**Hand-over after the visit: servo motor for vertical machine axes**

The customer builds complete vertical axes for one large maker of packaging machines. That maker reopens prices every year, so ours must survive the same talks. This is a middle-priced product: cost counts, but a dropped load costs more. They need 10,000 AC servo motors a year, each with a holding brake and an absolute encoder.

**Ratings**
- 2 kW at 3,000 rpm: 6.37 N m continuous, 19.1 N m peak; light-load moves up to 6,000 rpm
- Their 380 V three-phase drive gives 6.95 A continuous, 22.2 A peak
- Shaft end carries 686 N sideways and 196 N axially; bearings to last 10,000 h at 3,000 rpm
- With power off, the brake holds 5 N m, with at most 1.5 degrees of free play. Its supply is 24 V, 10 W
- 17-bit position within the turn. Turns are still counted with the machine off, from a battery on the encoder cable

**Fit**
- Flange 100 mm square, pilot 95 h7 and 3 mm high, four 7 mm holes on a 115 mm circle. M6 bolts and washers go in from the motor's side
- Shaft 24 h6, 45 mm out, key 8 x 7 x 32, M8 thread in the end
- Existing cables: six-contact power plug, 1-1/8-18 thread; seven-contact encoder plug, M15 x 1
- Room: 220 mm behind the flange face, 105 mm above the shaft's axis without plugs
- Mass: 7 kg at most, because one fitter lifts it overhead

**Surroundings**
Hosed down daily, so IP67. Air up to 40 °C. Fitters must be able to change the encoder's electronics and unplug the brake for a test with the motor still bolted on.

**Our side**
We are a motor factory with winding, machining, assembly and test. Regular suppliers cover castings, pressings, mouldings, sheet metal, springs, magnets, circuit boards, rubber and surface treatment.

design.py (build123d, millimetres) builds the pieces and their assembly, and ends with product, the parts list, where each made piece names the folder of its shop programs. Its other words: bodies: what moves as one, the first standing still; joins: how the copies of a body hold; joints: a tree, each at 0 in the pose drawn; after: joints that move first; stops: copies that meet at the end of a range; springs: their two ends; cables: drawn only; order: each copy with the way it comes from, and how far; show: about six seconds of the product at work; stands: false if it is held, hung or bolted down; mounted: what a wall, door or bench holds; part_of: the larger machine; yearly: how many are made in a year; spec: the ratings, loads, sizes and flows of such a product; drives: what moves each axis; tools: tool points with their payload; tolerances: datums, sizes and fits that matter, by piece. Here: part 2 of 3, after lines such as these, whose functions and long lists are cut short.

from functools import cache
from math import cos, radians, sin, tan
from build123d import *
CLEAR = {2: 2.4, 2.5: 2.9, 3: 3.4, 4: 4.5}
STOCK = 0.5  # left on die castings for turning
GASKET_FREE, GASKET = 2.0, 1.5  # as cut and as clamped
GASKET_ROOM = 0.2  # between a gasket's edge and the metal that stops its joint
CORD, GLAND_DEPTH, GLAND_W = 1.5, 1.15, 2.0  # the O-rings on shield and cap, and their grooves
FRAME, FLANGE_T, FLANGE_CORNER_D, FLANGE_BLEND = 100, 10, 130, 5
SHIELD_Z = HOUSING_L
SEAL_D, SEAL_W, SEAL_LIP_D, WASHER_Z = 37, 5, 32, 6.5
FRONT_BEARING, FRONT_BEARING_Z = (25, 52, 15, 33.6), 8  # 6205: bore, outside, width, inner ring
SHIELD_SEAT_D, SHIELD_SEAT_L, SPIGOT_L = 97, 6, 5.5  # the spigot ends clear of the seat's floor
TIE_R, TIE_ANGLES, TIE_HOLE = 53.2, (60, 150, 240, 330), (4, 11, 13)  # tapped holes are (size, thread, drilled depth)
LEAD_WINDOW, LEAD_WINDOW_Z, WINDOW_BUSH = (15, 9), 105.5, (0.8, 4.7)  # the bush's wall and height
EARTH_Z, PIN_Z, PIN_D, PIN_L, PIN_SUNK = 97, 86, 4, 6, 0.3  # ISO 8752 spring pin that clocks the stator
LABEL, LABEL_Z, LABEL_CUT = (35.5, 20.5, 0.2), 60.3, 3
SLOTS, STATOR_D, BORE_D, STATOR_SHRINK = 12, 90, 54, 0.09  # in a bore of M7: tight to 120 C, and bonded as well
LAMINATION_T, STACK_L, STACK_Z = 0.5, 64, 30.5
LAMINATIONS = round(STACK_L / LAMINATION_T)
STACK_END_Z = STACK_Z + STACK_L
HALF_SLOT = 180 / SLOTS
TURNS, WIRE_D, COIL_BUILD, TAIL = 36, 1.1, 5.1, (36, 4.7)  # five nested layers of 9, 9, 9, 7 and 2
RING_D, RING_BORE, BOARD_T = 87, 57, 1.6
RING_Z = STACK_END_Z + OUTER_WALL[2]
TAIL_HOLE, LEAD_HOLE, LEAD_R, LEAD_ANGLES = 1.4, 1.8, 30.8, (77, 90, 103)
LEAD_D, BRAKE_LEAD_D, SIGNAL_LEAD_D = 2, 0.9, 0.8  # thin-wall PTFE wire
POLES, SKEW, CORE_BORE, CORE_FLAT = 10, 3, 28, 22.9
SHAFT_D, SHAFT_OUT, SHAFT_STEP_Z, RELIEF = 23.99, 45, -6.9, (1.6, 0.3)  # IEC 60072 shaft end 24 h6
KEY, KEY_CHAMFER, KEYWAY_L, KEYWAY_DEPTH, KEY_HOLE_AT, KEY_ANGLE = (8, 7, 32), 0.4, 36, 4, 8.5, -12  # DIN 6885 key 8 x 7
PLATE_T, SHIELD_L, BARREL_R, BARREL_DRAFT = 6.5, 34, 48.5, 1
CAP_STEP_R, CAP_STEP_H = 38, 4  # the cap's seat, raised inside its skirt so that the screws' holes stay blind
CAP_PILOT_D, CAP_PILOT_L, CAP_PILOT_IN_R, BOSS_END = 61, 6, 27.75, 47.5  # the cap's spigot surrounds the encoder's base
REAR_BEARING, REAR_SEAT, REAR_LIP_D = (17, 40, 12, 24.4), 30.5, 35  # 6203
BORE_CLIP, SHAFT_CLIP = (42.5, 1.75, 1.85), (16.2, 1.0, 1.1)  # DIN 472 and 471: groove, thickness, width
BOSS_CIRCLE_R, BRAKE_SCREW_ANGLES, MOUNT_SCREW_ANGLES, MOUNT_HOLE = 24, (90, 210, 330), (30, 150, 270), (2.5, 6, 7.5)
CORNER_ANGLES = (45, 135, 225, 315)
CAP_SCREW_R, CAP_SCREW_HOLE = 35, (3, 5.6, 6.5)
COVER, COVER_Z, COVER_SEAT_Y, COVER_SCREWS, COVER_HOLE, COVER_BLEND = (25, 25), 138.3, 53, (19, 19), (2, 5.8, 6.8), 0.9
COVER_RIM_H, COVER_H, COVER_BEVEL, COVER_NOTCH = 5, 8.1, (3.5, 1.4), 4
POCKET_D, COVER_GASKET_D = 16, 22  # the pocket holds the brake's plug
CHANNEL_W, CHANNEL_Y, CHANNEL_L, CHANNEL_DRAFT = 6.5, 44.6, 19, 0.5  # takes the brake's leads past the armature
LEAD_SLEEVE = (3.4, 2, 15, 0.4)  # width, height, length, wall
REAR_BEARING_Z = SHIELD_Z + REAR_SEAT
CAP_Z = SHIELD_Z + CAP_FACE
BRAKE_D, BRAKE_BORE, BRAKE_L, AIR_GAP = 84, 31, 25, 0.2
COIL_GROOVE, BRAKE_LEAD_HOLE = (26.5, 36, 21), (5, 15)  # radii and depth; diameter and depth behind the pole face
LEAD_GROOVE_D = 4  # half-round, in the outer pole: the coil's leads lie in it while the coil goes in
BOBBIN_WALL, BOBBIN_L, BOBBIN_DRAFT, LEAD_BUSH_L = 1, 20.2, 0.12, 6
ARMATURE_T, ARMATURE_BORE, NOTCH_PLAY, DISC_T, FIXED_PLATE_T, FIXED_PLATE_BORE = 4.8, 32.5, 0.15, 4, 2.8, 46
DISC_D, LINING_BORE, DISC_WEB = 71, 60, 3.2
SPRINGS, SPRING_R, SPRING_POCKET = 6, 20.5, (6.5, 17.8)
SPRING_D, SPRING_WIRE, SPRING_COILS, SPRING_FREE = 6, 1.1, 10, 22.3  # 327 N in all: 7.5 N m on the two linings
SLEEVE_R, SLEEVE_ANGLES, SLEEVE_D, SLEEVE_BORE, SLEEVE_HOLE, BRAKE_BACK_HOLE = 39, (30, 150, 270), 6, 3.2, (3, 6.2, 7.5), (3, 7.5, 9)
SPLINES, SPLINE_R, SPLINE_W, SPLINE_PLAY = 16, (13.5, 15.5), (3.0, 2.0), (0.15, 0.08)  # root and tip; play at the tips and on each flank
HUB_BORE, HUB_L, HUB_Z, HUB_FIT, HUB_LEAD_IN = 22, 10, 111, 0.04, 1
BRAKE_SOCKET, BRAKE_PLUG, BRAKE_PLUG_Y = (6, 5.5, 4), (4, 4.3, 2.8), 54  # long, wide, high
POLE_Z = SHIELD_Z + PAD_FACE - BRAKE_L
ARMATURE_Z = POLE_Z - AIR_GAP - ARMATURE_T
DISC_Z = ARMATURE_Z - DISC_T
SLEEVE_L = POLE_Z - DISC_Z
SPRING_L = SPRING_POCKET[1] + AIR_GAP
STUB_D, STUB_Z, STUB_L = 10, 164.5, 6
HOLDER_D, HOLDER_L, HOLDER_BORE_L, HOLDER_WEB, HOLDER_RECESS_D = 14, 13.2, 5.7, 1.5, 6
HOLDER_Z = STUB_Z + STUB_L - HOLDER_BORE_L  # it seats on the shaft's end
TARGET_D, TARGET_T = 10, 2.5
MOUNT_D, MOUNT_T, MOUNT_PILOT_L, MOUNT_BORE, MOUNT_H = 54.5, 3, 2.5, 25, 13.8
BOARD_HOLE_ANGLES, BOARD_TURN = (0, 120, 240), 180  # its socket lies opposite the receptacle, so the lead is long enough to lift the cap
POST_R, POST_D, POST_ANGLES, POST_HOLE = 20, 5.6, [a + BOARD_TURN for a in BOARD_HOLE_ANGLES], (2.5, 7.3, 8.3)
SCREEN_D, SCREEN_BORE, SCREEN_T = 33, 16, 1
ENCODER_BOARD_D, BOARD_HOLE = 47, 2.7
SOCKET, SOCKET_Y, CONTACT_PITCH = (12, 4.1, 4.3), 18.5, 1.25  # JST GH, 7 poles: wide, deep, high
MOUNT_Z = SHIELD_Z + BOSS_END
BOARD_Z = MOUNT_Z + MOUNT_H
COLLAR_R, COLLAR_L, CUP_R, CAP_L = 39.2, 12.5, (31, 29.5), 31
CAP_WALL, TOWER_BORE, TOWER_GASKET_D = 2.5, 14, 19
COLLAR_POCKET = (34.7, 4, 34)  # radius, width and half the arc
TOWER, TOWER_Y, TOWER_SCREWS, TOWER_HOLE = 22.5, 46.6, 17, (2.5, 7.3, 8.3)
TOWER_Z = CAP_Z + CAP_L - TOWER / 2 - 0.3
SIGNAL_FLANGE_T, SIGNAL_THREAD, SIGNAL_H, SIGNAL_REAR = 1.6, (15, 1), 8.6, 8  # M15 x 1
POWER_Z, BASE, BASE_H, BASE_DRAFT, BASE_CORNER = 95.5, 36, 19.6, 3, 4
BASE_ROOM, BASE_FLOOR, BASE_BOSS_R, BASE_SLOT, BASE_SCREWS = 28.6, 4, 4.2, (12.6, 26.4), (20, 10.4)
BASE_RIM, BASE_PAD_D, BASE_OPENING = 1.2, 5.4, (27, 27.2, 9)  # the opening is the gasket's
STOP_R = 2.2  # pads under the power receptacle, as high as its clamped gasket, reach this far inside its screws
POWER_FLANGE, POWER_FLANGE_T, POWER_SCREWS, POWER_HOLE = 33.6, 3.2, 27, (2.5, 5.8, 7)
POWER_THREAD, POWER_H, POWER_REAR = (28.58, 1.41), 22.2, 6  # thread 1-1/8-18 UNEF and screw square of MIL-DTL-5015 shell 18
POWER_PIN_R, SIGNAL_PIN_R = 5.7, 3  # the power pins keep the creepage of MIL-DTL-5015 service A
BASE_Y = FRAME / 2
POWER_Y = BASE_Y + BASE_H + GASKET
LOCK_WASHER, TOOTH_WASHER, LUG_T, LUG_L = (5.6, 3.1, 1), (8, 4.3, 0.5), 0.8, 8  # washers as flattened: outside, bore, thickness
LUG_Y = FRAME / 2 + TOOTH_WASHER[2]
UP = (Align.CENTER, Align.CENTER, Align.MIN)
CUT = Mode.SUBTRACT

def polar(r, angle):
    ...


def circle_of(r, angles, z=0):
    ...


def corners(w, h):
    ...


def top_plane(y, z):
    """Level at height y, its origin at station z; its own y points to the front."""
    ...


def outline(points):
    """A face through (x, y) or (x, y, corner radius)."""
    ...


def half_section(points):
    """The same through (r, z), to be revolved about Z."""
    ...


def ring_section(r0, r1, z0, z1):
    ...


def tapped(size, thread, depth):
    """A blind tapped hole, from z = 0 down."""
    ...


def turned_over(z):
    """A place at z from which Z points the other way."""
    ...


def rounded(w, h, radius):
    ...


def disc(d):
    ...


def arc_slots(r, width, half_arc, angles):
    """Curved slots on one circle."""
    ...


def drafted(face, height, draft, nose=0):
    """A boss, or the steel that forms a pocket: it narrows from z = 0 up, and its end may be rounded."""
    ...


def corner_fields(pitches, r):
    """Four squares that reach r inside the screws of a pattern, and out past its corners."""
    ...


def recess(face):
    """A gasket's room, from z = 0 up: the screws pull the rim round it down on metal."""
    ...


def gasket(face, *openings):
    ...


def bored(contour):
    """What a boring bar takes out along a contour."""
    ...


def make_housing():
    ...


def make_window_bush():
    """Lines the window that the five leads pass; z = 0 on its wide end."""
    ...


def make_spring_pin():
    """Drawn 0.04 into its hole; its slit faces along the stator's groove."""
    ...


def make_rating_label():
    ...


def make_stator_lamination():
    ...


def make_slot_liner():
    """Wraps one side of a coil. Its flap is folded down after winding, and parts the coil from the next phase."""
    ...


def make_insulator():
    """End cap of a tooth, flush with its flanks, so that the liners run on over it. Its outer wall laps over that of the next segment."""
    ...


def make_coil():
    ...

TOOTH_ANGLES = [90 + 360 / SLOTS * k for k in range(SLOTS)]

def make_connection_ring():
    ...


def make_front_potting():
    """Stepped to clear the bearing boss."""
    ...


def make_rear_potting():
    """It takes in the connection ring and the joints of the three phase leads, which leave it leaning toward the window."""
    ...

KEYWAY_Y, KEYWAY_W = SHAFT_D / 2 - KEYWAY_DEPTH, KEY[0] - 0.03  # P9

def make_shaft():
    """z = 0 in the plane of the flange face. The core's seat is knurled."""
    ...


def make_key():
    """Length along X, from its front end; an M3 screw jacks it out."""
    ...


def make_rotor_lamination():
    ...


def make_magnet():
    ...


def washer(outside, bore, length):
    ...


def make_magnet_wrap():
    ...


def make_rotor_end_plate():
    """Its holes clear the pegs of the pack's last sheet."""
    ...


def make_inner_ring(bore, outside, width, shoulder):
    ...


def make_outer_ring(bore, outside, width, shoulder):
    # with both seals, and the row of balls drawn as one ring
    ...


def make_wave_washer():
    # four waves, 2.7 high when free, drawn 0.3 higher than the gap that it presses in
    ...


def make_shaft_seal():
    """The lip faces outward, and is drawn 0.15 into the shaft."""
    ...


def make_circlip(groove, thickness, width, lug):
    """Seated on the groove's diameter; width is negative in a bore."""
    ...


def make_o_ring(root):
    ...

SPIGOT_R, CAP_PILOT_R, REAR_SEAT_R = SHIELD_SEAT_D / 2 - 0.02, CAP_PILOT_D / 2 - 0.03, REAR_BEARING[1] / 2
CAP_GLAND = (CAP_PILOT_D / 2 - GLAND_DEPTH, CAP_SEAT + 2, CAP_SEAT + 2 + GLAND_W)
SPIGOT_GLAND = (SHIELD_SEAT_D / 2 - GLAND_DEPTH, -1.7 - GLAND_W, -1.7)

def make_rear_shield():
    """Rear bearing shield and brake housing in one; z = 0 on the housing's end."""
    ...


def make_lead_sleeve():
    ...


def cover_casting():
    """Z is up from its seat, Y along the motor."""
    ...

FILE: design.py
def make_blank_cover():
    with BuildPart() as cover:
        add(cover_casting())
        with Locations(*corners(*COVER_SCREWS)):
            Cylinder(CLEAR[2] / 2, COVER_RIM_H, align=UP, mode=CUT)
    return cover.part


def make_cover_gasket():
    return gasket(disc(COVER_GASKET_D), disc(POCKET_D))


# ================================================================ brake
def make_brake_body():
    """The magnet pot; z = 0 on the pole faces."""
    r, bore = BRAKE_D / 2, BRAKE_BORE / 2
    with BuildPart() as body:
        revolve(half_section([(bore, 0), (r - 0.3, 0), (r, 0.3), (r, BRAKE_L - 0.7), (r - 0.7, BRAKE_L), (bore, BRAKE_L)]), Axis.Z)
        revolve(ring_section(COIL_GROOVE[0], COIL_GROOVE[1], 0, COIL_GROOVE[2]), Axis.Z, mode=CUT)
        with Locations((0, COIL_GROOVE[1])):
            Cylinder(LEAD_GROOVE_D / 2, BRAKE_LEAD_HOLE[1], align=UP, mode=CUT)
        with PolarLocations(SPRING_R, SPRINGS):
            Cylinder(SPRING_POCKET[0] / 2, SPRING_POCKET[1], align=UP, mode=CUT)
        with Locations(*[Pos(p) * turned_over(0) for p in circle_of(SLEEVE_R, SLEEVE_ANGLES)]):
            add(tapped(*SLEEVE_HOLE), mode=CUT)
        with Locations(*circle_of(BOSS_CIRCLE_R, BRAKE_SCREW_ANGLES, BRAKE_L)):
            add(tapped(*BRAKE_BACK_HOLE), mode=CUT)
        with BuildSketch(top_plane(r, BRAKE_LEAD_HOLE[1])):
            Circle(BRAKE_LEAD_HOLE[0] / 2)
        extrude(amount=COIL_GROOVE[1] - 1 - r, mode=CUT)
    return body.part


BOBBIN_R = (COIL_GROOVE[0] + 0.1, COIL_GROOVE[1] - 0.45)


def make_bobbin():
    (r0, r1), w, taper = BOBBIN_R, BOBBIN_WALL, BOBBIN_DRAFT
    with BuildPart() as bobbin:
        revolve(half_section([(r0 + taper, 0), (r1, 0), (r1, w - taper), (r0 + w + 0.05, w, 0.3), (r0 + w + 0.05, BOBBIN_L - w, 0.3), (r1, BOBBIN_L - w + taper),
                              (r1, BOBBIN_L), (r0 + taper, BOBBIN_L), (r0, BOBBIN_L / 2)]), Axis.Z)
    return bobbin.part


def make_brake_coil():
    r0, r1, w = BOBBIN_R[0] + BOBBIN_WALL + 0.05, BOBBIN_R[1] - 0.15, BOBBIN_WALL
    with BuildPart() as coil:
        revolve(half_section([(r0, w, 0.35), (r1, w), (r1, BOBBIN_L - w), (r0, BOBBIN_L - w, 0.35)]), Axis.Z)
    return coil.part


def make_brake_potting():
    with BuildPart() as resin:
        with BuildSketch():
            Circle(COIL_GROOVE[1])
            Circle(COIL_GROOVE[0], mode=CUT)
            with Locations((0, COIL_GROOVE[1])):
                Circle(LEAD_GROOVE_D / 2)
        extrude(amount=COIL_GROOVE[2] - BOBBIN_L - 0.2)
    return resin.part


def make_lead_bush():
    return washer(BRAKE_LEAD_HOLE[0] + 0.1, 3.2, LEAD_BUSH_L)


def make_armature():
    """Three notches ride on the sleeves and take the torque."""
    with BuildPart() as armature:
        with BuildSketch():
            Circle(BRAKE_D / 2)
            Circle(ARMATURE_BORE / 2, mode=CUT)
            with PolarLocations(SLEEVE_R + SLEEVE_D / 2, 3, start_angle=SLEEVE_ANGLES[0]):
                SlotCenterToCenter(SLEEVE_D, SLEEVE_D + NOTCH_PLAY, mode=CUT)
        extrude(amount=ARMATURE_T)
    return armature.part


def make_fixed_plate():
    with BuildPart() as plate:
        add(washer(BRAKE_D, FIXED_PLATE_BORE, FIXED_PLATE_T))
        with Locations(*circle_of(SLEEVE_R, SLEEVE_ANGLES)):
            Cylinder(CLEAR[3] / 2, FIXED_PLATE_T, align=UP, mode=CUT)
    return plate.part


def spline(radial=0, flank=0):
    taper = (SPLINE_W[0] - SPLINE_W[1]) / 2 / (SPLINE_R[1] - SPLINE_R[0])
    root, tip = [(r + radial, w / 2 - radial * taper + flank) for r, w in zip(SPLINE_R, SPLINE_W)]
    points = []
    for k in range(SPLINES):
        for x, y in ((root[0], -root[1]), (tip[0], -tip[1]), tip, root):
            p = Vector(x, y).rotate(Axis.Z, 360 / SPLINES * k)
            points.append((p.X, p.Y, 0.3))
    return outline(points)


def make_brake_hub():
    """The teeth are chamfered at both ends, down to a land for the punch's rim."""
    land = SPLINE_R[1] - 0.25
    with BuildPart() as hub:
        extrude(spline(), HUB_L)
        for end, inward in ((0, HUB_LEAD_IN), (HUB_L, HUB_L - HUB_LEAD_IN)):
            revolve(half_section([(land - 1.2 * HUB_LEAD_IN, end), (land, inward), (land + 1, inward), (land + 1, end)]), Axis.Z, mode=CUT)
        revolve(bored([(HUB_BORE / 2 + 0.5, 0), (HUB_BORE / 2, 0.5), (HUB_BORE / 2, HUB_L - 0.5), (HUB_BORE / 2 + 0.5, HUB_L)]), Axis.Z, mode=CUT)
    return hub.part


def make_friction_disc():
    """Only the outer ring bears, on both sides."""
    r, lining, step = DISC_D / 2, LINING_BORE / 2, (DISC_T - DISC_WEB) / 2
    with BuildPart() as part:
        revolve(half_section([(0, step), (lining - 1, step), (lining, 0), (r - 0.1, 0), (r, DISC_T / 2), (r - 0.1, DISC_T), (lining, DISC_T),
                              (lining - 1, DISC_T - step), (0, DISC_T - step)]), Axis.Z)
        extrude(spline(*SPLINE_PLAY), DISC_T, mode=CUT)
        revolve(bored([(SPLINE_R[1] + 0.6, step), (SPLINE_R[0], step + 0.8)]), Axis.Z, mode=CUT)  # leads the hub in
    return part.part


def make_brake_sleeve():
    return washer(SLEEVE_D, SLEEVE_BORE, SLEEVE_L)


def make_brake_spring():
    # the room that its coils take
    return washer(SPRING_D, SPRING_D - 2 * SPRING_WIRE, SPRING_L)


def make_brake_socket():
    """Its mouth faces +X; the slot is off centre, which keys the plug."""
    with BuildPart() as socket:
        Box(*BRAKE_SOCKET, align=(Align.MAX, Align.CENTER, Align.CENTER))
        with Locations((0, 0, -0.15)):
            Box(BRAKE_PLUG[0] - 1, *BRAKE_PLUG[1:], align=(Align.MAX, Align.CENTER, Align.CENTER), mode=CUT)
    return socket.part


def make_brake_plug():
    long, wide, high = BRAKE_PLUG
    with BuildPart() as plug:
        with Locations((1, 0, -0.15)):
            Box(long, wide + 0.02, high, align=(Align.MAX, Align.CENTER, Align.CENTER))
            Box(0.8, wide + 1, high, align=(Align.MAX, Align.CENTER, Align.CENTER))
    return plug.part


# ================================================================ encoder
def make_magnet_holder():
    r, web_end, pocket = HOLDER_D / 2, HOLDER_BORE_L + HOLDER_WEB, TARGET_D / 2 + 0.03
    with BuildPart() as holder:
        revolve(half_section([(STUB_D / 2 + 0.5, 0), (r, 0), (r, HOLDER_L - 0.3), (r - 0.3, HOLDER_L), (pocket, HOLDER_L), (pocket, HOLDER_L - TARGET_T),
                              (HOLDER_RECESS_D / 2, HOLDER_L - TARGET_T), (HOLDER_RECESS_D / 2, web_end), (CLEAR[3] / 2, web_end), (CLEAR[3] / 2, HOLDER_BORE_L),
                              (STUB_D / 2 + 0.005, HOLDER_BORE_L), (STUB_D / 2 + 0.005, 0.5)]), Axis.Z)
    return holder.part


def make_encoder_magnet():
    with BuildPart() as magnet:
        Cylinder(TARGET_D / 2, TARGET_T, align=UP)
        chamfer(magnet.edges().filter_by(GeomType.CIRCLE), 0.25)
    return magnet.part


MOUNT_PILOT_R = REAR_SEAT_R - 0.015
MOUNT_PILOT = [(MOUNT_PILOT_R - 0.4, -MOUNT_PILOT_L), (MOUNT_PILOT_R, 0.4 - MOUNT_PILOT_L), (MOUNT_PILOT_R, 0), (MOUNT_D / 2 + 1, 0)]


@cache
def encoder_base_casting():
    """A flange with three posts, and three notches for the heads of the brake's screws."""
    pilot, bore = MOUNT_PILOT_R + STOCK, MOUNT_BORE / 2
    with BuildPart() as casting:
        revolve(half_section([(pilot - 3, -MOUNT_PILOT_L - STOCK), (pilot, -MOUNT_PILOT_L - STOCK), (pilot + 0.1, -STOCK), (MOUNT_D / 2, -STOCK), (MOUNT_D / 2 - 0.15, MOUNT_T),
                              (bore + 0.15, MOUNT_T), (bore, 0.5), (pilot - 3.3, 0.5, 0.8)]), Axis.Z)
        with Locations(*circle_of(POST_R, POST_ANGLES, MOUNT_T - 1)):
            Cone(POST_D / 2 + 0.35, POST_D / 2, MOUNT_H + STOCK - MOUNT_T + 1, align=UP)
        with Locations(*[Rot(0, 0, a) * Pos(BOSS_CIRCLE_R + 3, 0) * turned_over(MOUNT_T) for a in BRAKE_SCREW_ANGLES]):
            add(drafted(rounded(12.6, 6.6, 3), MOUNT_T + STOCK, 3), mode=CUT)
    return casting.part


def make_encoder_base():
    """Piloted in the bearing's bore; z = 0 on the shield's boss."""
    with BuildPart() as base:
        add(encoder_base_casting())
        revolve(half_section([(0, -MOUNT_PILOT_L), *MOUNT_PILOT, (MOUNT_PILOT[-1][0], -MOUNT_PILOT_L - 1), (0, -MOUNT_PILOT_L - 1)]), Axis.Z, mode=CUT)
        revolve(ring_section(0, MOUNT_D, MOUNT_H, MOUNT_H + 1), Axis.Z, mode=CUT)
        with Locations(*circle_of(BOSS_CIRCLE_R, MOUNT_SCREW_ANGLES)):
            Cylinder(BOARD_HOLE / 2, MOUNT_T, align=UP, mode=CUT)
        with Locations(*circle_of(POST_R, POST_ANGLES, MOUNT_H)):
            add(tapped(*POST_HOLE), mode=CUT)
    return base.part


def make_encoder_screen():
    """Keeps the brake's stray field from the angle chip."""
    return washer(SCREEN_D, SCREEN_BORE, SCREEN_T)


def make_encoder_board():
    with BuildPart() as board:
        with BuildSketch():
            Circle(ENCODER_BOARD_D / 2)
            with Locations(*circle_of(POST_R, BOARD_HOLE_ANGLES)):
                Circle(BOARD_HOLE / 2, mode=CUT)
        extrude(amount=BOARD_T)
    return board.part


def make_encoder_socket():
    """Its mouth faces +Y; the slot is off centre, which keys the plug."""
    w, deep, high = SOCKET
    with BuildPart() as socket:
        Box(w, deep, high, align=UP)
        with Locations((0, 0.5, 0.7)):
            Box(w - 2, deep - 1, 2.6, align=UP, mode=CUT)
    return socket.part


def make_encoder_plug():
    w, deep, high = SOCKET
    with BuildPart() as plug:
        with Locations((0, 1 - deep / 2, 0.7)):
            Box(w - 1.98, 5.7, 2.6, align=(Align.CENTER, Align.MIN, Align.MIN))
        with Locations((0, deep / 2 + 0.1, 3.3)):
            Box(4, 2, 1.2, align=(Align.CENTER, Align.MIN, Align.MIN))
    return plug.part


# ================================================================ encoder cap
TOWER_AT, TOWER_FOOT = TOWER_Z - CAP_Z, CUP_R[1] - 6
SKIRT_R, SKIRT_END = CAP_STEP_R + 0.1, 0.1  # the skirt stands clear of the shield
CAP_CORE = [(SKIRT_R - STOCK + 0.1, -STOCK), (SKIRT_R - STOCK - 0.1, CAP_STEP_H - STOCK), (CAP_PILOT_D / 2 - STOCK + 0.1, CAP_STEP_H - STOCK), (CAP_PILOT_D / 2 - STOCK - 0.05, CAP_STEP_H + CAP_PILOT_L), (CUP_R[0] - CAP_WALL, CAP_STEP_H + CAP_PILOT_L),
            (CUP_R[1] - CAP_WALL, CAP_L - CAP_WALL, 1.5), (0, CAP_L - CAP_WALL)]  # the inside as cast
CAP_BORE = [(SKIRT_R, SKIRT_END), (SKIRT_R, CAP_STEP_H), (CAP_PILOT_D / 2 + 0.4, CAP_STEP_H), (CAP_PILOT_D / 2, CAP_STEP_H + 1), (CAP_PILOT_D / 2, CAP_STEP_H + CAP_PILOT_L + 0.5),
            (CUP_R[0] - CAP_WALL - 0.5, CAP_STEP_H + CAP_PILOT_L + 0.5)]


def tower_room():
    """The bore for the receptacle and the recess for its gasket."""
    return [Location(top_plane(TOWER_Y, TOWER_AT)) * turned_over(0) * room for room in (drafted(disc(TOWER_BORE), TOWER_Y - TOWER_FOOT, 2), recess(disc(TOWER_GASKET_D)))]


@cache
def cap_casting():
    with BuildPart() as casting:
        revolve(half_section([(0, -STOCK), (COLLAR_R + 0.1, -STOCK), (COLLAR_R - 0.2, COLLAR_L, 0.8), (CUP_R[0], COLLAR_L, 0.8), (CUP_R[1], CAP_L, 1.5), (0, CAP_L)]), Axis.Z)
        with Locations(top_plane(TOWER_FOOT, TOWER_AT)):
            add(drafted(rounded(TOWER + 0.5, TOWER + 0.5, 2), TOWER_Y - TOWER_FOOT, 0.7))
        revolve(half_section([(0, -STOCK), *CAP_CORE]), Axis.Z, mode=CUT)
        with Locations((0, 0, CAP_STEP_H - STOCK)):  # the collar is cored out between its screws
            add([drafted(slot, COLLAR_L - CAP_WALL - CAP_STEP_H + STOCK, 3, 1) for slot in arc_slots(*COLLAR_POCKET, range(0, 360, 90))], mode=CUT)
        add(tower_room(), mode=CUT)
    return casting.part


def make_encoder_cap():
    with BuildPart() as cap:
        add(cap_casting())
        revolve(ring_section(0, COLLAR_R + 1, -1, SKIRT_END), Axis.Z, mode=CUT)
        revolve(bored(CAP_BORE), Axis.Z, mode=CUT)
        with Locations(*circle_of(CAP_SCREW_R, CORNER_ANGLES)):
            Cylinder(CLEAR[3] / 2, COLLAR_L, align=UP, mode=CUT)
        with Locations(top_plane(TOWER_Y, TOWER_AT)), Locations(*corners(TOWER_SCREWS, TOWER_SCREWS)):
            add(tapped(*TOWER_HOLE), mode=CUT)
    return cap.part


def make_signal_gasket():
    return gasket(disc(TOWER_GASKET_D), disc(TOWER_BORE - 1))


# ================================================================ connectors; Z is up from their seats, Y points to the flange
def base_room():
    with BuildSketch() as room:
        Rectangle(BASE_ROOM, BASE_ROOM)
        with Locations(*corners(POWER_SCREWS, POWER_SCREWS)):
            Circle(BASE_BOSS_R, mode=CUT)
        fillet(room.vertices(), 1.8)
    return room.sketch.face()


def base_joint():
    inset = BASE_RIM + GASKET_ROOM
    return rounded(BASE - 2 * inset, BASE - 2 * inset, BASE_CORNER - inset)


def power_joint():
    return rounded(POWER_FLANGE, POWER_FLANGE, 3)


@cache
def connector_base_casting():
    with BuildPart() as casting:
        add(drafted(rounded(BASE, BASE, BASE_CORNER), BASE_H, BASE_DRAFT))
        with Locations(turned_over(BASE_H)):
            add(drafted(base_room(), BASE_H - BASE_FLOOR, 2, 0.6), mode=CUT)
        add([recess(base_joint()), drafted(rounded(*BASE_SLOT, 2.5), BASE_FLOOR, 3)], mode=CUT)
        with Locations(*corners(*BASE_SCREWS)):  # the screws pull down on metal
            Cone(BASE_PAD_D / 2, BASE_PAD_D / 2 + 0.1, GASKET, align=UP)
        with BuildSketch(Plane.XY.offset(BASE_H)):  # as do the receptacle's; left bare, its pads also pass the earth on
            add(corner_fields((POWER_SCREWS, POWER_SCREWS), STOP_R))
            add(power_joint(), mode=Mode.INTERSECT)
        extrude(amount=GASKET)
    return casting.part


def make_connector_base():
    with BuildPart() as base:
        add(connector_base_casting())
        with Locations(*corners(*BASE_SCREWS)):
            Cylinder(CLEAR[3] / 2, BASE_FLOOR, align=UP, mode=CUT)
        with Locations((0, 0, BASE_H + GASKET)), Locations(*corners(POWER_SCREWS, POWER_SCREWS)):
            add(tapped(*POWER_HOLE), mode=CUT)
    return base.part


def make_base_gasket():
    return gasket(base_joint(), rounded(*BASE_OPENING))


def make_power_gasket():
    """It lies between the four pads, and seals inside them."""
    return gasket(power_joint(), disc(BASE_ROOM - 2), *corner_fields((POWER_SCREWS, POWER_SCREWS), STOP_R + GASKET_ROOM))


def make_receptacle(flange, corner, thickness, screws, thread, height, rear, bore, plain):
    """A box receptacle's shell, with its coupling thread and its key; `plain` is the unthreaded length below and above."""
    r, pitch = thread[0] / 2, thread[1]
    root, first = r - 0.55 * pitch, thickness + plain[0]
    turns = int((height - plain[1] - first) / pitch)
    # the thread is drawn as rings
    ridges = [p for k in range(turns) for z in [first + k * pitch] for p in ((root, z + 0.1 * pitch), (r, z + 0.44 * pitch), (r, z + 0.56 * pitch), (root, z + 0.9 * pitch))]
    neck = bore / 2 + 0.9
    with BuildPart() as shell:
        extrude(rounded(flange, flange, corner), thickness)
        chamfer(shell.edges().group_by(Axis.Z)[-1], 0.3)
        revolve(half_section([(0, 2 - rear), (bore / 2, 2 - rear), (bore / 2, 0), (root, 0), *ridges, (neck, first + turns * pitch + 0.3), (neck, height - 0.3),
                              (neck - 0.3, height), (0, height)]), Axis.Z)
        revolve(bored([(bore / 2, height), (bore / 2, thickness), (bore / 2 - 1, thickness), (bore / 2 - 1, 2 - rear)]), Axis.Z, mode=CUT)
        with Locations((-bore / 2, 0, thickness)):
            Box(1.4, bore / 12, height - thickness - 1.5, align=UP)
        with Locations(*corners(screws, screws)):
            Cylinder(CLEAR[2.5] / 2, thickness, align=UP, mode=CUT)
    return shell.part


def make_insert(bore, thickness, rear, pins, pin_d):
    with BuildPart() as insert:
        with BuildSketch(Plane.XY.offset(2 - rear)):
            Circle(bore / 2 - 1)
            with Locations(*pins):
                Circle(pin_d / 2, mode=CUT)
        extrude(amount=rear - 2 + thickness)
    return insert.part


def make_pin(d, rear, tip):
    with BuildPart() as pin:
        revolve(half_section([(0, -rear), (d / 2, -rear), (d / 2, tip, 0.45 * d), (0, tip)]), Axis.Z)
    return pin.part


POWER_BORE, SIGNAL_BORE, POWER_PIN_D, SIGNAL_PIN_D = 23.8, 12, 2.4, 1
POWER_PINS = [(0, 0), *[polar(POWER_PIN_R, 180 + 72 * k) for k in range(5)]]
SIGNAL_PINS = [(0, 0), *[polar(SIGNAL_PIN_R, 60 * k) for k in range(6)]]


def make_earth_lug():
    with BuildPart() as lug:
        with BuildSketch():
            Circle(3.6)
            Rectangle(3.4, LUG_L, align=(Align.CENTER, Align.MIN))
            Circle(4.3 / 2, mode=CUT)
        extrude(amount=LUG_T)
        with BuildSketch(Plane.XZ.offset(-LUG_L)):
            with Locations((0, 1.7)):
                Circle(1.6)
        extrude(amount=3.7)
    return lug.part


def make_screw(size, length):
    """ISO 4762."""
    head, key = {3: (5.5, 2.5), 4: (7, 3)}[size]
    r, edge = size / 2, size / 10
    with BuildPart() as screw:
        revolve(half_section([(0, -length), (r - edge, -length), (r, edge - length), (r, 0), (head / 2, 0), (head / 2, size - edge), (head / 2 - edge, size), (0, size)]), Axis.Z)
        with BuildSketch(Plane.XY.offset(size)):
            RegularPolygon(key / 2, 6, major_radius=False)
        extrude(amount=-0.55 * size, mode=CUT)
    return screw.part


def make_pan_screw(size, length):
    """ISO 7045."""
    head, height = {2: (4, 1.6), 2.5: (5, 2.1)}[size]
    r, edge = size / 2, size / 10
    with BuildPart() as screw:
        revolve(half_section([(0, -length), (r - edge, -length), (r, edge - length), (r, 0), (head / 2, 0), (head / 2, height, 0.55 * height), (0, height)]), Axis.Z)
        with BuildSketch(Plane.XY.offset(height)):
            Rectangle(size, 0.22 * size)
            Rectangle(0.22 * size, size)
        extrude(amount=-0.6 * height, mode=CUT)
    return screw.part


# ================================================================ places
MOTOR = Location(Plane((0, 0, FRAME / 2), x_dir=(0, 1, 0), z_dir=(1, 0, 0)))
ROTOR = MOTOR * Rot(0, 0, KEY_ANGLE)
FLIP = Rot(180, 0, 0)
TEETH = [MOTOR * Rot(0, 0, a) for a in TOOTH_ANGLES]
BOARD = MOTOR * Pos(0, 0, BOARD_Z) * Rot(0, 0, BOARD_TURN)


def at(z):
    return MOTOR * Pos(0, 0, z)


def on_rotor(z, turn=0):
    return ROTOR * Pos(0, 0, z) * Rot(0, 0, turn)


def on_top(y, z):
    return MOTOR * Location(top_plane(y, z))


def around(r, angles, z):
    return [MOTOR * Pos(p) for p in circle_of(r, angles, z)]


def squeezed(y, z):
    """A gasket's place: it is drawn as cut, pressed equally into both faces."""
    return on_top(y - (GASKET_FREE - GASKET) / 2, z)


SPRING_ANGLES = [360 / SPRINGS * k for k in range(SPRINGS)]
MIDDLE_Z = STACK_Z + STACK_L / 2
PACKS = [on_rotor(MIDDLE_Z, SKEW / 2) * Rot(0, 180, 0), on_rotor(MIDDLE_Z, -SKEW / 2)]  # the rotor's two packs stand back to back
MAGNET_ANGLES = [turn + 360 / POLES * k for turn in (SKEW / 2, -SKEW / 2) for k in range(POLES)]
PLUG_X = (BRAKE_SOCKET[0] - 1) / 2  # the socket's mouth

if __name__ == "__main__":
    stator_lamination, rotor_lamination, liner, insulator = make_stator_lamination(), make_rotor_lamination(), make_slot_liner(), make_insulator()
    coil, magnet, end_plate, sleeve, spring = make_coil(), make_magnet(), make_rotor_end_plate(), make_brake_sleeve(), make_brake_spring()
    power_pin, signal_pin = make_pin(POWER_PIN_D, POWER_REAR, POWER_H - 3), make_pin(SIGNAL_PIN_D, SIGNAL_REAR, SIGNAL_H - 2)
    m4x16, m3x10, m3x14, m3x16, m3x25 = make_screw(4, 16), make_screw(3, 10), make_screw(3, 14), make_screw(3, 16), make_screw(3, 25)
    m25x8, m2x10, lock_washer, tooth_washer = make_pan_screw(2.5, 8), make_pan_screw(2, 10), washer(*LOCK_WASHER), washer(*TOOTH_WASHER)
    assembly = Compound(children=[
        at(0) * make_housing(),  # Housing-1
        Location(Plane((LABEL_Z, -FRAME / 2, FRAME / 2), x_dir=(1, 0, 0), z_dir=(0, -1, 0))) * make_rating_label(),  # Rating label-1
        *[tooth * Pos(0, 0, STACK_Z + k * LAMINATION_T) * stator_lamination for tooth in TEETH for k in range(LAMINATIONS)],  # Stator lamination
        *[tooth * Pos(0, 0, MIDDLE_Z) * side * liner for tooth in TEETH for side in (Rot(), FLIP)],  # Slot liner
        *[tooth * end * insulator for tooth in TEETH for end in (Pos(0, 0, STACK_Z) * FLIP, Pos(0, 0, STACK_END_Z))],  # Insulator
        *[tooth * Pos(0, 0, MIDDLE_Z) * coil for tooth in TEETH],  # Stator coil
        at(RING_Z) * make_connection_ring(),  # Connection ring-1
        at(STACK_Z) * FLIP * make_front_potting(),  # Front potting-1
        at(STACK_END_Z) * make_rear_potting(),  # Rear potting-1
        on_top(FRAME / 2 - PIN_SUNK - PIN_L, PIN_Z) * make_spring_pin(),  # Stator pin-1
        on_top(FRAME / 2 - 0.15, LEAD_WINDOW_Z) * FLIP * make_window_bush(),  # Window bush-1
        on_rotor(0) * make_shaft(),  # Shaft-1
        ROTOR * Location(Plane((0, KEYWAY_Y, 0.5 - SHAFT_OUT), x_dir=(0, 0, 1), z_dir=(0, 1, 0))) * make_key(),  # Key-1
        *[pack * Pos(0, 0, k * LAMINATION_T) * rotor_lamination for pack in PACKS for k in range(LAMINATIONS // 2)],  # Rotor lamination
        *[on_rotor(STACK_Z if k < POLES else MIDDLE_Z, a) * magnet for k, a in enumerate(MAGNET_ANGLES)],  # Rotor magnet
        on_rotor(STACK_Z) * make_magnet_wrap(),  # Magnet wrap-1
        *[pack * Pos(0, 0, STACK_L / 2) * end_plate for pack in PACKS],  # Rotor end plate
        on_rotor(FRONT_BEARING_Z) * make_inner_ring(*FRONT_BEARING),  # Front bearing inner ring-1
        at(FRONT_BEARING_Z) * make_outer_ring(*FRONT_BEARING),  # Front bearing outer ring-1
        at(WASHER_Z - 0.15) * make_wave_washer(),  # Wave washer-1
        at(0) * make_shaft_seal(),  # Shaft seal-1
        on_rotor(REAR_BEARING_Z) * make_inner_ring(*REAR_BEARING),  # Rear bearing inner ring-1
        at(REAR_BEARING_Z) * make_outer_ring(*REAR_BEARING),  # Rear bearing outer ring-1
        on_rotor(REAR_BEARING_Z + REAR_BEARING[2]) * make_circlip(SHAFT_CLIP[0], SHAFT_CLIP[1], 2.2, 3.2),  # Shaft circlip-1
        at(REAR_BEARING_Z + REAR_BEARING[2]) * make_circlip(BORE_CLIP[0], BORE_CLIP[1], -3.6, 4.6),  # Bearing circlip-1
        at(SHIELD_Z) * make_rear_shield(),  # Rear shield-1
        at(SHIELD_Z + SPIGOT_GLAND[1] + GLAND_W / 2) * make_o_ring(2 * SPIGOT_GLAND[0]),  # Shield O-ring-1
        at(SHIELD_Z - SPIGOT_L - STOCK) * Pos(0, CHANNEL_Y) * Rot(CHANNEL_DRAFT, 0, 0) * Pos(0, -LEAD_SLEEVE[1] / 2, 1) * make_lead_sleeve(),  # Lead sleeve-1
        *[place * m4x16 for place in around(TIE_R, TIE_ANGLES, SHIELD_Z + PLATE_T)],  # Shield screw, thread lock
        at(POLE_Z) * make_brake_body(),  # Brake body-1
        at(POLE_Z + COIL_GROOVE[2] - BOBBIN_L) * make_bobbin(),  # Brake bobbin-1
        at(POLE_Z + COIL_GROOVE[2] - BOBBIN_L) * make_brake_coil(),  # Brake coil-1
        at(POLE_Z + 0.2) * make_brake_potting(),  # Brake potting-1
        on_top(BRAKE_D / 2 - LEAD_BUSH_L, POLE_Z + BRAKE_LEAD_HOLE[1]) * make_lead_bush(),  # Lead bush-1
        *[place * spring for place in around(SPRING_R, SPRING_ANGLES, POLE_Z - AIR_GAP)],  # Brake spring
        at(ARMATURE_Z) * make_armature(),  # Brake armature-1
        on_rotor(DISC_Z) * make_friction_disc(),  # Friction disc-1
        on_rotor(HUB_Z) * make_brake_hub(),  # Brake hub-1
        *[place * sleeve for place in around(SLEEVE_R, SLEEVE_ANGLES, DISC_Z)],  # Brake sleeve
        at(DISC_Z - FIXED_PLATE_T) * make_fixed_plate(),  # Brake plate-1
        *[place * FLIP * m3x16 for place in around(SLEEVE_R, SLEEVE_ANGLES, DISC_Z - FIXED_PLATE_T)],  # Sleeve screw, thread lock
        *[place * m3x25 for place in around(BOSS_CIRCLE_R, BRAKE_SCREW_ANGLES, MOUNT_Z)],  # Brake screw, thread lock
        on_top(BRAKE_PLUG_Y, COVER_Z) * Pos(PLUG_X, 0) * make_brake_socket(),  # Brake socket-1
        on_top(BRAKE_PLUG_Y, COVER_Z) * Pos(PLUG_X, 0) * make_brake_plug(),  # Brake plug-1
        squeezed(COVER_SEAT_Y, COVER_Z) * make_cover_gasket(),  # Cover gasket-1

        on_top(COVER_SEAT_Y, COVER_Z) * make_blank_cover(),  # Blank cover-1
        *[on_top(COVER_SEAT_Y + COVER_RIM_H, COVER_Z) * Pos(p) * m2x10 for p in corners(*COVER_SCREWS)],  # Cover screw, thread lock
        on_rotor(HOLDER_Z) * make_magnet_holder(),  # Magnet holder-1
        on_rotor(HOLDER_Z + HOLDER_BORE_L + HOLDER_WEB) * make_screw(3, 8),  # Holder screw, thread lock-1
        on_rotor(HOLDER_Z + HOLDER_L - TARGET_T) * make_encoder_magnet(),  # Encoder magnet-1
        at(MOUNT_Z) * make_encoder_base(),  # Encoder base-1
        at(MOUNT_Z + MOUNT_T) * make_encoder_screen(),  # Encoder screen-1
        *[place * m25x8 for place in around(BOSS_CIRCLE_R, MOUNT_SCREW_ANGLES, MOUNT_Z + MOUNT_T)],  # Encoder screw, thread lock
        BOARD * make_encoder_board(),  # Encoder board-1
        *[place * m25x8 for place in around(POST_R, POST_ANGLES, BOARD_Z + BOARD_T)],  # Board screw, thread lock
        BOARD * Pos(0, SOCKET_Y, BOARD_T) * make_encoder_socket(),  # Encoder socket-1
        BOARD * Pos(0, SOCKET_Y, BOARD_T) * make_encoder_plug(),  # Encoder plug-1
        at(SHIELD_Z + CAP_GLAND[1] + GLAND_W / 2) * make_o_ring(2 * CAP_GLAND[0]),  # Cap O-ring-1
        at(CAP_Z) * make_encoder_cap(),  # Encoder cap-1
        *[place * lock_washer for place in around(CAP_SCREW_R, CORNER_ANGLES, CAP_Z + COLLAR_L)],  # Lock washer
        *[place * m3x14 for place in around(CAP_SCREW_R, CORNER_ANGLES, CAP_Z + COLLAR_L + LOCK_WASHER[2])],  # Cap screw
        squeezed(TOWER_Y - GASKET, TOWER_Z) * make_signal_gasket(),  # Signal gasket-1
        on_top(TOWER_Y, TOWER_Z) * make_receptacle(TOWER, 1.7, SIGNAL_FLANGE_T, TOWER_SCREWS, SIGNAL_THREAD, SIGNAL_H, SIGNAL_REAR, SIGNAL_BORE, (0.2, 0.6)),  # Signal receptacle-1
        on_top(TOWER_Y, TOWER_Z) * make_insert(SIGNAL_BORE, SIGNAL_FLANGE_T, SIGNAL_REAR, SIGNAL_PINS, SIGNAL_PIN_D),  # Signal insert-1
        *[on_top(TOWER_Y, TOWER_Z) * Pos(p) * signal_pin for p in SIGNAL_PINS],  # Signal pin
        *[on_top(TOWER_Y + SIGNAL_FLANGE_T, TOWER_Z) * Pos(p) * m25x8 for p in corners(TOWER_SCREWS, TOWER_SCREWS)],  # Receptacle screw, thread lock
        squeezed(BASE_Y, POWER_Z) * make_base_gasket(),  # Base gasket-1
        on_top(BASE_Y, POWER_Z) * make_connector_base(),  # Connector base-1
        *[on_top(BASE_Y + BASE_FLOOR, POWER_Z) * Pos(p) * lock_washer for p in corners(*BASE_SCREWS)],  # Lock washer
        *[on_top(BASE_Y + BASE_FLOOR + LOCK_WASHER[2], POWER_Z) * Pos(p) * m3x10 for p in corners(*BASE_SCREWS)],  # Base screw
        *[on_top(y, EARTH_Z) * tooth_washer for y in (FRAME / 2, LUG_Y + LUG_T)],  # Serrated washer
        on_top(LUG_Y, EARTH_Z) * make_earth_lug(),  # Earth lug-1
        on_top(LUG_Y + LUG_T + TOOTH_WASHER[2], EARTH_Z) * make_screw(4, 6),  # Earth screw-1
        squeezed(BASE_Y + BASE_H, POWER_Z) * make_power_gasket(),  # Power gasket-1
        on_top(POWER_Y, POWER_Z) * make_receptacle(POWER_FLANGE, 3, POWER_FLANGE_T, POWER_SCREWS, POWER_THREAD, POWER_H, POWER_REAR, POWER_BORE, (2.5, 2.4)),  # Power receptacle-1
        on_top(POWER_Y, POWER_Z) * make_insert(POWER_BORE, POWER_FLANGE_T, POWER_REAR, POWER_PINS, POWER_PIN_D),  # Power insert-1
        *[on_top(POWER_Y, POWER_Z) * Pos(p) * power_pin for p in POWER_PINS],  # Power pin
        *[on_top(POWER_Y + POWER_FLANGE_T, POWER_Z) * Pos(p) * m25x8 for p in corners(POWER_SCREWS, POWER_SCREWS)],  # Receptacle screw, thread lock
    ])


# ================================================================ product
def copies(name, count, first=1):
    return [f"{name}-{k}" for k in range(first, first + count)]


def way(x, y, z):
    """A direction of the motor's frame, in the product's."""
    return [round(z, 4), round(x, 4), round(y, 4)]


def spot(x, y, z):
    return way(x, y + FRAME / 2, z)


REAR, FRONT, ABOVE = way(0, 0, 1), way(0, 0, -1), way(0, 1, 0)


def put(names, direction=None, travel=0, **more):
    step = {"put": [names] if isinstance(names, str) else names, **more}
    return {**step, "from": direction, "travel": travel} if direction else step


def radial(angle):
    return way(*polar(1, angle), 0)


def stack_of(k):
    return copies("Stator lamination", LAMINATIONS, k * LAMINATIONS + 1)


def stacked(sheets, direction):
    """The die presses each sheet onto the one before."""
    return [put(sheets[0]), *[put(name, direction, 5) for name in sheets[1:]]]


def segment_steps(k):
    """Insulate and wind one tooth."""
    return {"group": f"segment {k + 1}", "steps": [
        *stacked(stack_of(k), REAR), put(f"Insulator-{2 * k + 1}", FRONT, 10), put(f"Insulator-{2 * k + 2}", REAR, 10),
        put(f"Slot liner-{2 * k + 1}", radial(TOOTH_ANGLES[k] + 105), 12), put(f"Slot liner-{2 * k + 2}", radial(TOOTH_ANGLES[k] - 105), 12),
        put(f"Stator coil-{k + 1}", in_place="wound")]}


def half_steps(name, teeth):
    """Each segment comes in square to its joint face."""
    return {"group": name, "steps": [put(f"@segment {teeth[0] + 1}"), *[put(f"@segment {k + 1}", radial(TOOTH_ANGLES[k] - HALF_SLOT + 90), 25) for k in teeth[1:]]]}


def segment_joins(k):
    stack, coil = stack_of(k), f"Stator coil-{k + 1}"
    liners, caps = copies("Slot liner", 2, 2 * k + 1), copies("Insulator", 2, 2 * k + 1)
    # Pegs and winding hold insulators and liners; the glue is the potting resin, which also fills the slots
    # Neighbours are laser-welded all along the relief in their seam, and the whole back is shrunk into the housing with a retaining
    # compound for 175 C; both are listed at one lamination
    return [[caps[0], stack[0], "glue"], [caps[1], stack[-1], "glue"],
            *[[name, coil, "glue"] for name in liners + caps], [coil, "Connection ring-1", "solder"], [coil, "Front potting-1", "glue"], [coil, "Rear potting-1", "glue"],
            [stack_of((k + 1) % SLOTS)[0], stack[0], "weld"], [stack[-1], "Rear potting-1", "glue"], [stack[0], "Housing-1", "glue"]]


def wire(d, colour, *points):
    """Points as (x, y, z, heading) in the motor's frame."""
    return {"d": d, "finish": f"{colour} plastic", "through": [["frame", spot(x, y, z), way(*heading)] for x, y, z, heading in points]}


UPWARD, DOWNWARD, REARWARD, FORWARD = (0, 1, 0), (0, -1, 0), (0, 0, 1), (0, 0, -1)


def power_cup(k):
    return POWER_PINS[k][0], POWER_Y - POWER_REAR, POWER_Z - POWER_PINS[k][1], UPWARD


def slack(start, bends, end):
    """Points through a loop of spare wire: at each bend it heads from the point before to the one after."""
    places = [Vector(p[:3]) for p in (start, *bends, end)]
    return [start, *[(*bend, tuple((after - before).normalized())) for before, bend, after in zip(places, bends, places[2:])], end]


# By power pin: the spare wire in the connector base, which lets the receptacle be lifted 25 mm
BASE_LOOPS = {0: [(0.5, 62, 105.5), (9.5, 65.5, 104), (12.5, 59.5, 98), (4.5, 57, 95)],
              1: [(-9.5, 63.5, 98), (-12, 66.5, 91), (-7, 61.5, 89.5)],
              2: [(-1.5, 56, 83.5), (-7, 63.5, 84.5), (-12.5, 61.5, 91.5), (-6.5, 58, 98.5)],
              3: [(10, 60.5, 100.5), (13, 61.5, 93), (5.5, 60.5, 92.5)],
              4: [(-4.5, 61, 107.5), (-10.5, 66, 102.5), (-10.5, 62, 94.5), (-1, 58.5, 93)],
              5: [(2.5, 61.5, 108), (9, 68, 105), (12.5, 64, 97.5), (5, 58.5, 91.5)]}
# By side: the spare wire under the blank cover, which lets plug and socket be drawn out of the pocket
PLUG_LOOPS = {1: [(-3, 47.5, 142), (0.5, 48.5, 145.5), (6.5, 48, 141)], -1: [(-5, 48.5, 138.5), (-3, 50.5, 133), (5.5, 47.5, 134)]}
SOCKET_LOOPS = {1: [(6, 42.5, 137), (-0.5, 44, 142), (-7, 49.5, 140)], -1: [(6.5, 44.5, 140), (-5, 48, 137.5), (-6.5, 51.5, 137)]}
ROW_PITCH, ROW_Z = LEAD_D + 0.2, LEAD_WINDOW_Z + 2  # the five leads pass the window in one row


def phase_lead(angle, place, pin, colour):
    (pad_x, pad_y), x, z = polar(LEAD_R, angle), place * ROW_PITCH, RING_Z + BOARD_T
    return wire(LEAD_D, colour, (pad_x, pad_y, z, (0, 1, 1)), ((2 * pad_x + x) / 3, 37, z + 2.7, ((x - pad_x) / 10, 1, 0)), (x, STATOR_D / 2, ROW_Z + 0.3, UPWARD),
                *slack((x, BASE_Y + 1, ROW_Z, (0, 1, -0.15)), BASE_LOOPS[pin], power_cup(pin)))


def earth_lead(pin):
    return wire(LEAD_D, "#7fae2a", *slack((0, LUG_Y + 1.7, EARTH_Z - LUG_L, FORWARD), BASE_LOOPS[pin], power_cup(pin)))


def brake_leads(side, pin):
    """From the coil to the plug; and from the socket through the sleeve and the window to the receptacle."""
    x, window_x, run, lead_z = side * 0.6, 2 * side * ROW_PITCH, CHANNEL_Y - LEAD_SLEEVE[1] / 2 - 0.1, POLE_Z + BRAKE_LEAD_HOLE[1]
    contact = (BRAKE_PLUG_Y - 0.15, COVER_Z + side * CONTACT_PITCH / 2)
    sleeve_z = SHIELD_Z - SPIGOT_L
    return [wire(BRAKE_LEAD_D, "yellow", (x, BOBBIN_R[1] - 0.15, lead_z, UPWARD),
                 *slack((x, BRAKE_D / 2 + 0.5, lead_z, UPWARD), PLUG_LOOPS[side], (PLUG_X + 1, *contact, (-1, 0, 0)))),
            wire(BRAKE_LEAD_D, "yellow", *slack((PLUG_X - BRAKE_SOCKET[0], *contact, (-1, 0, 0)), SOCKET_LOOPS[side][::-1], (x, run, sleeve_z + LEAD_SLEEVE[2] + 1, FORWARD)),
                 (x, run, sleeve_z + 0.5, FORWARD), (0.8 * window_x, run - 0.2, ROW_Z + 2.5, (side, 0.2, -1)), (window_x, STATOR_D / 2 + 1.5, ROW_Z, UPWARD),
                 *slack((window_x, BASE_Y + 1, ROW_Z, UPWARD), BASE_LOOPS[pin], power_cup(pin)))]


def signal_wire(pin, pole, colour):
    """Down the tower, in a bow behind the board, and round into the plug."""
    x, y = SIGNAL_PINS[pin]
    across, plug_y, plug_z = (pole - 4) * CONTACT_PITCH, SOCKET[1] / 2 - SOCKET_Y - 6.7, BOARD_Z + BOARD_T + 2
    return wire(SIGNAL_LEAD_D, colour, (x, TOWER_Y - SIGNAL_REAR, TOWER_Z - y, DOWNWARD), (across, 27.5, TOWER_Z + 3.2, (0, -1, 0.4)), (across + 13, 0, plug_z + 5.5, DOWNWARD),
                (across, plug_y, plug_z + 5.5, DOWNWARD), (across, plug_y - 2.8, plug_z + 2.8, FORWARD), (across, plug_y, plug_z, UPWARD))


def made(folder, material, finish, **more):
    return {"folder": folder, "material": material, "finish": finish, **more}


def bought(name, material, finish, **more):
    return {"bought": name, "material": material, "finish": finish, **more}


def screw(size, standard="ISO4762"):
    return {"bought": f"{standard} {size}", "finish": "blackened steel"}


BLACK, RUBBER, CAST, LAMINATED = "#151518 paint", "black rubber", "aluminium A380", "electrical steel M400-50A"
POWER_RECEPTACLE = "box receptacle MIL-DTL-5015 shell 18, 6 pins, 23 A 500 V, IP67"  # its maker's own insert and a 33.6 flange, where the standard has 34.9
SIGNAL_RECEPTACLE = "box receptacle M15 x 1, 7 pins, 3 A 60 V, IP67"
RESIN = "epoxy potting resin, class F"
CORE = copies("Rotor lamination", LAMINATIONS)
FRONT_PACK, REAR_PACK = CORE[:LAMINATIONS // 2], CORE[LAMINATIONS // 2:]
RECEPTACLES = [[f"{kind} receptacle-1", f"{kind} insert-1", *copies(f"{kind} pin", len(pins))] for kind, pins in (("Power", POWER_PINS), ("Signal", SIGNAL_PINS))]
MAGNETS = copies("Rotor magnet", 2 * POLES)
SLEEVE_SCREWS, BRAKE_SCREWS = copies("Sleeve screw, thread lock", 3), copies("Brake screw, thread lock", 3)

product = {
    "name": "AC servo motor 2 kW with holding brake and absolute encoder, 100 mm flange",
    "yearly": 10000,
    "pieces": {
        "Housing": made("housing", CAST, BLACK),
        "Rear shield": made("rear_shield", CAST, BLACK),
        "Encoder cap": made("encoder_cap", CAST, "#303039 paint"),
        "Connector base": made("connector_base", CAST, BLACK),
        "Blank cover": made("blank_cover", CAST, "#1d1d22 paint"),
        "Rating label": made("rating_label", "PET", "#3a3a42 plastic"),
        "Stator lamination": made("stator_lamination", LAMINATED, "steel"),
        "Slot liner": bought("aramid slot insulation paper 0.25 x 32, class H", "aramid paper", "white plastic", grams=0.5, flexible=True),  # off the roll; the winder cuts and creases it
        "Insulator": made("insulator", "PPS-GF40", "#d8cfa8 plastic"),
        "Stator coil": bought(f"enamelled copper winding wire 1.0 mm, class H, {TURNS} turns", "copper", "copper", grams=44),
        "Connection ring": made("connection_ring", "FR4", "green plastic"),
        "Front potting": bought(RESIN, "epoxy", "#d9d4c5 plastic", grams=25),
        "Rear potting": bought(RESIN + ", lead end", "epoxy", "#d9d4c5 plastic", grams=34),
        "Stator pin": bought(f"slotted spring pin ISO 8752 {PIN_D} x {PIN_L}", "spring steel", "blackened steel", grams=0.4),
        "Window bush": made("window_bush", "silicone", RUBBER),
        "Shaft": made("shaft", "steel C45", "steel"),  # the land under the seal is induction-hardened to 55 HRC before grinding
        "Key": made("key", "steel C45", "steel"),
        "Rotor lamination": made("rotor_lamination", LAMINATED, "steel"),
        "Rotor magnet": bought("sintered NdFeB loaf magnet N40SH 32 x 12.6 x 3.2", "NdFeB", "nickel", grams=9),
        "Magnet wrap": bought("resin-impregnated glass-fibre banding tape 0.3 mm", "glass fibre", "#b5a977 plastic", grams=6),
        "Rotor end plate": made("rotor_end_plate", "stainless steel 304", "stainless steel"),
        "Front bearing inner ring": {"bought": "BEARING 6205"},  # both bearings are 2RS with C3 clearance, greased for 150 C
        "Front bearing outer ring": {"bought": "BEARING 6205"},
        "Rear bearing inner ring": {"bought": "BEARING 6203"},
        "Rear bearing outer ring": {"bought": "BEARING 6203"},
        "Wave washer": bought("wave spring washer 51 x 43.6 x 0.5, 4 waves, 2.7 high, 130 N at 1.5, for a 52 mm bearing", "spring steel", "blackened steel", grams=2, flexible=True),
        "Shaft seal": bought("radial shaft seal 25 x 37 x 5 FKM", "rubber FKM", RUBBER, grams=6),
        "Shaft circlip": bought("circlip DIN 471 17 x 1", "spring steel", "blackened steel", grams=1, flexible=True),
        "Bearing circlip": bought("circlip DIN 472 40 x 1.75", "spring steel", "blackened steel", grams=5, flexible=True),
        "Shield O-ring": {"bought": "ORING 93x1.5", "material": "rubber FKM"},
        "Cap O-ring": {"bought": "ORING 58x1.5", "material": "rubber FKM"},
        "Brake body": made("brake_body", "mild steel S235", "zinc steel"),
        "Brake bobbin": made("brake_bobbin", "PA6-GF30 V0", "black plastic"),
        "Brake coil": bought("enamelled copper winding wire 0.29 mm, 1320 turns, for the brake 24 V 8.5 W, 6.4 N m", "copper", "copper", grams=158),
        "Brake potting": bought(RESIN + ", black", "epoxy", "black plastic", grams=2),
        "Lead bush": bought("silicone grommet sleeve 5 x 3.2 x 6", "silicone", RUBBER, grams=0.1),
        "Brake spring": made("brake_spring", "spring steel", "steel"),
        "Brake armature": made("brake_armature", "steel DC01", "zinc steel"),
        "Brake plate": made("brake_plate", "steel DC01", "zinc steel"),
        "Friction disc": made("friction_disc", "bakelite", "#4a3a2a plastic"),  # a resin-bonded lining compound with a static friction of 0.35 or more
        "Brake hub": made("brake_hub", "sintered steel", "steel"),
        "Brake sleeve": made("brake_sleeve", "stainless steel 303", "stainless steel"),
        "Brake socket": bought("keyed wire-to-wire socket, 2 poles at 1.25 mm, 1 A 125 V, 125 C", "PA6", "#e8e2cc plastic", grams=0.15),
        "Brake plug": bought("keyed wire-to-wire plug, 2 poles at 1.25 mm, 1 A 125 V, 125 C", "PA6", "white plastic", grams=0.1),
        "Lead sleeve": bought("silicone insulating sleeve, bore 2 mm, 15 long", "silicone", "white plastic", grams=0.1),
        "Magnet holder": made("magnet_holder", "brass C360", "brass"),
        "Encoder magnet": {"bought": f"MAGNET {TARGET_D}x{TARGET_T}"},  # grade N35SH, magnetised across its diameter
        "Encoder base": made("encoder_base", CAST, "aluminium"),
        "Encoder screen": made("encoder_screen", "galvanised steel DX51D", "zinc steel"),
        "Encoder board": made("encoder_board", "FR4", "green plastic"),
        "Encoder socket": bought("JST GH socket SM07B-GHS-TB, 7 poles", "PA6", "#e8e2cc plastic", grams=0.3),
        "Encoder plug": bought("JST GH plug GHR-07V-S, 7 poles", "PA6", "white plastic", grams=0.2),
        "Cover gasket": made("cover_gasket", "rubber FKM", RUBBER),
        "Signal gasket": made("signal_gasket", "rubber FKM", RUBBER),
        "Base gasket": made("base_gasket", "rubber FKM", RUBBER),
        "Power gasket": made("power_gasket", "rubber FKM", RUBBER),
        "Power receptacle": bought(POWER_RECEPTACLE, "aluminium", BLACK, grams=18),
        "Power insert": bought(POWER_RECEPTACLE, "PBT-GF30 V0", "black plastic", grams=5),
        "Power pin": bought(POWER_RECEPTACLE, "brass", "silver", grams=1),
        "Signal receptacle": bought(SIGNAL_RECEPTACLE, "zinc", BLACK, grams=8),
        "Signal insert": bought(SIGNAL_RECEPTACLE, "PBT-GF30 V0", "black plastic", grams=1),
        "Signal pin": bought(SIGNAL_RECEPTACLE, "brass", "gold", grams=0.1),
        "Earth lug": bought("crimp ring terminal M4, 1.5 mm2", "copper", "tin", grams=0.5),
        "Lock washer": bought("spring washer DIN 7980 M3", "spring steel", "blackened steel", grams=0.1),
        "Serrated washer": bought("serrated lock washer DIN 6798 A M4", "spring steel", "zinc steel", grams=0.2),
        "Shield screw, thread lock": screw("M4x16"),
        "Cap screw": screw("M3x14"),
        "Sleeve screw, thread lock": screw("M3x16"),
        "Brake screw, thread lock": screw("M3x25"),
        "Holder screw, thread lock": {"bought": "ISO4762 M3x8", "material": "stainless steel 304", "finish": "stainless steel"},
        "Encoder screw, thread lock": screw("M2.5x8", "ISO7045"),
        "Base screw": screw("M3x10"),
        "Board screw, thread lock": screw("M2.5x8", "ISO7045"),
        "Receptacle screw, thread lock": screw("M2.5x8", "ISO7045"),
        "Cover screw, thread lock": screw("M2x10", "ISO7045"),
        "Earth screw": {"bought": "ISO4762 M4x6", "finish": "zinc steel"},
    },
    "bodies": {
        "frame": ["Housing-1"],
        "rotor": ["Shaft-1", "Key-1", *CORE, *MAGNETS, "Magnet wrap-1", *copies("Rotor end plate", 2), "Front bearing inner ring-1", "Rear bearing inner ring-1",
                  "Shaft circlip-1", "Brake hub-1", "Friction disc-1", "Magnet holder-1", "Holder screw, thread lock-1", "Encoder magnet-1"],
        "armature": ["Brake armature-1"],
        # the friction disc turns with the rotor, but floats on the hub's spline within the air gap
    },
    "joins": [
        # interlocks hold a segment's sheets while it is wound; the beads in its two seams then fuse each sheet to the next
        *[[lower, upper, "weld"] for stack in map(stack_of, range(SLOTS)) for lower, upper in zip(stack, stack[1:])],
        *[[upper, lower, "press"] for pack in (FRONT_PACK, REAR_PACK) for lower, upper in zip(pack, pack[1:])],
        *[join for k in range(SLOTS) for join in segment_joins(k)],
        ["Stator pin-1", "Housing-1", "press"], ["Window bush-1", "Housing-1", "press"], ["Shaft seal-1", "Housing-1", "press"], ["Rating label-1", "Housing-1", "glue"],
        *[[name, "Shaft-1", "press"] for name in (*CORE, "Key-1", "Brake hub-1", "Front bearing inner ring-1", "Rear bearing inner ring-1")],
        # the magnets are bonded to the flats of the whole core, in the one cure that bonds end plates and wrap
        *[[name, other, "glue"] for k, name in enumerate(MAGNETS) for other in (f"Rotor end plate-{k // POLES + 1}", "Magnet wrap-1")],
        ["Rotor end plate-1", FRONT_PACK[-1], "glue"], ["Rotor end plate-2", REAR_PACK[-1], "glue"],
        ["Brake coil-1", "Brake bobbin-1", "linked"], ["Lead bush-1", "Brake body-1", "press"], ["Brake bobbin-1", "Brake potting-1", "glue"], ["Brake potting-1", "Brake body-1", "glue"],
        ["Lead sleeve-1", "Rear shield-1", "glue"], ["Brake plug-1", "Brake socket-1", "press"],
        ["Encoder magnet-1", "Magnet holder-1", "glue"], ["Encoder screen-1", "Encoder base-1", "glue"],
        ["Encoder socket-1", "Encoder board-1", "solder"], ["Encoder plug-1", "Encoder socket-1", "press"],  # a latch holds the plug as well
        *[[name, insert, "press"] for shell, insert, *pins in RECEPTACLES for name in (shell, *pins)],
    ],
    "joints": [
        {"name": "shaft", "type": "hinge", "on": "frame", "moves": "rotor", "at": spot(0, 0, 0), "axis": REAR, "after": {"brake": AIR_GAP}},
        {"name": "brake", "type": "slide", "on": "frame", "moves": "armature", "at": spot(0, 0, ARMATURE_Z), "axis": REAR, "range": [0, AIR_GAP]},  # the coil pulls it off the disc
    ],
    "stops": [{"joint": "brake", "at": AIR_GAP, "between": ["Brake armature-1", "Brake body-1"]},
              {"joint": "brake", "at": 0, "between": ["Brake armature-1", "Friction disc-1"]}],
    "springs": [{"copy": f"Brake spring-{k + 1}", "from": ["frame", spot(*polar(SPRING_R, a), POLE_Z + SPRING_POCKET[1])], "to": ["armature", spot(*polar(SPRING_R, a), POLE_Z - AIR_GAP)]}
                for k, a in enumerate(SPRING_ANGLES)],
    # all twelve coils and twenty magnets drive it
    "drives": [{"joint": "shaft", "by": ["Stator coil-1", "Rotor magnet-1"], "rated": 6.37, "peak": 19.1, "speed": 6000 * 6, "brake": True}],  # the rated torque holds to 3,000 rpm
    "tools": [{"on": "Shaft-1", "at": spot(0, 0, -SHAFT_OUT), "payload_kg": 70}],  # it carries no payload: this is the rated side load of 686 N
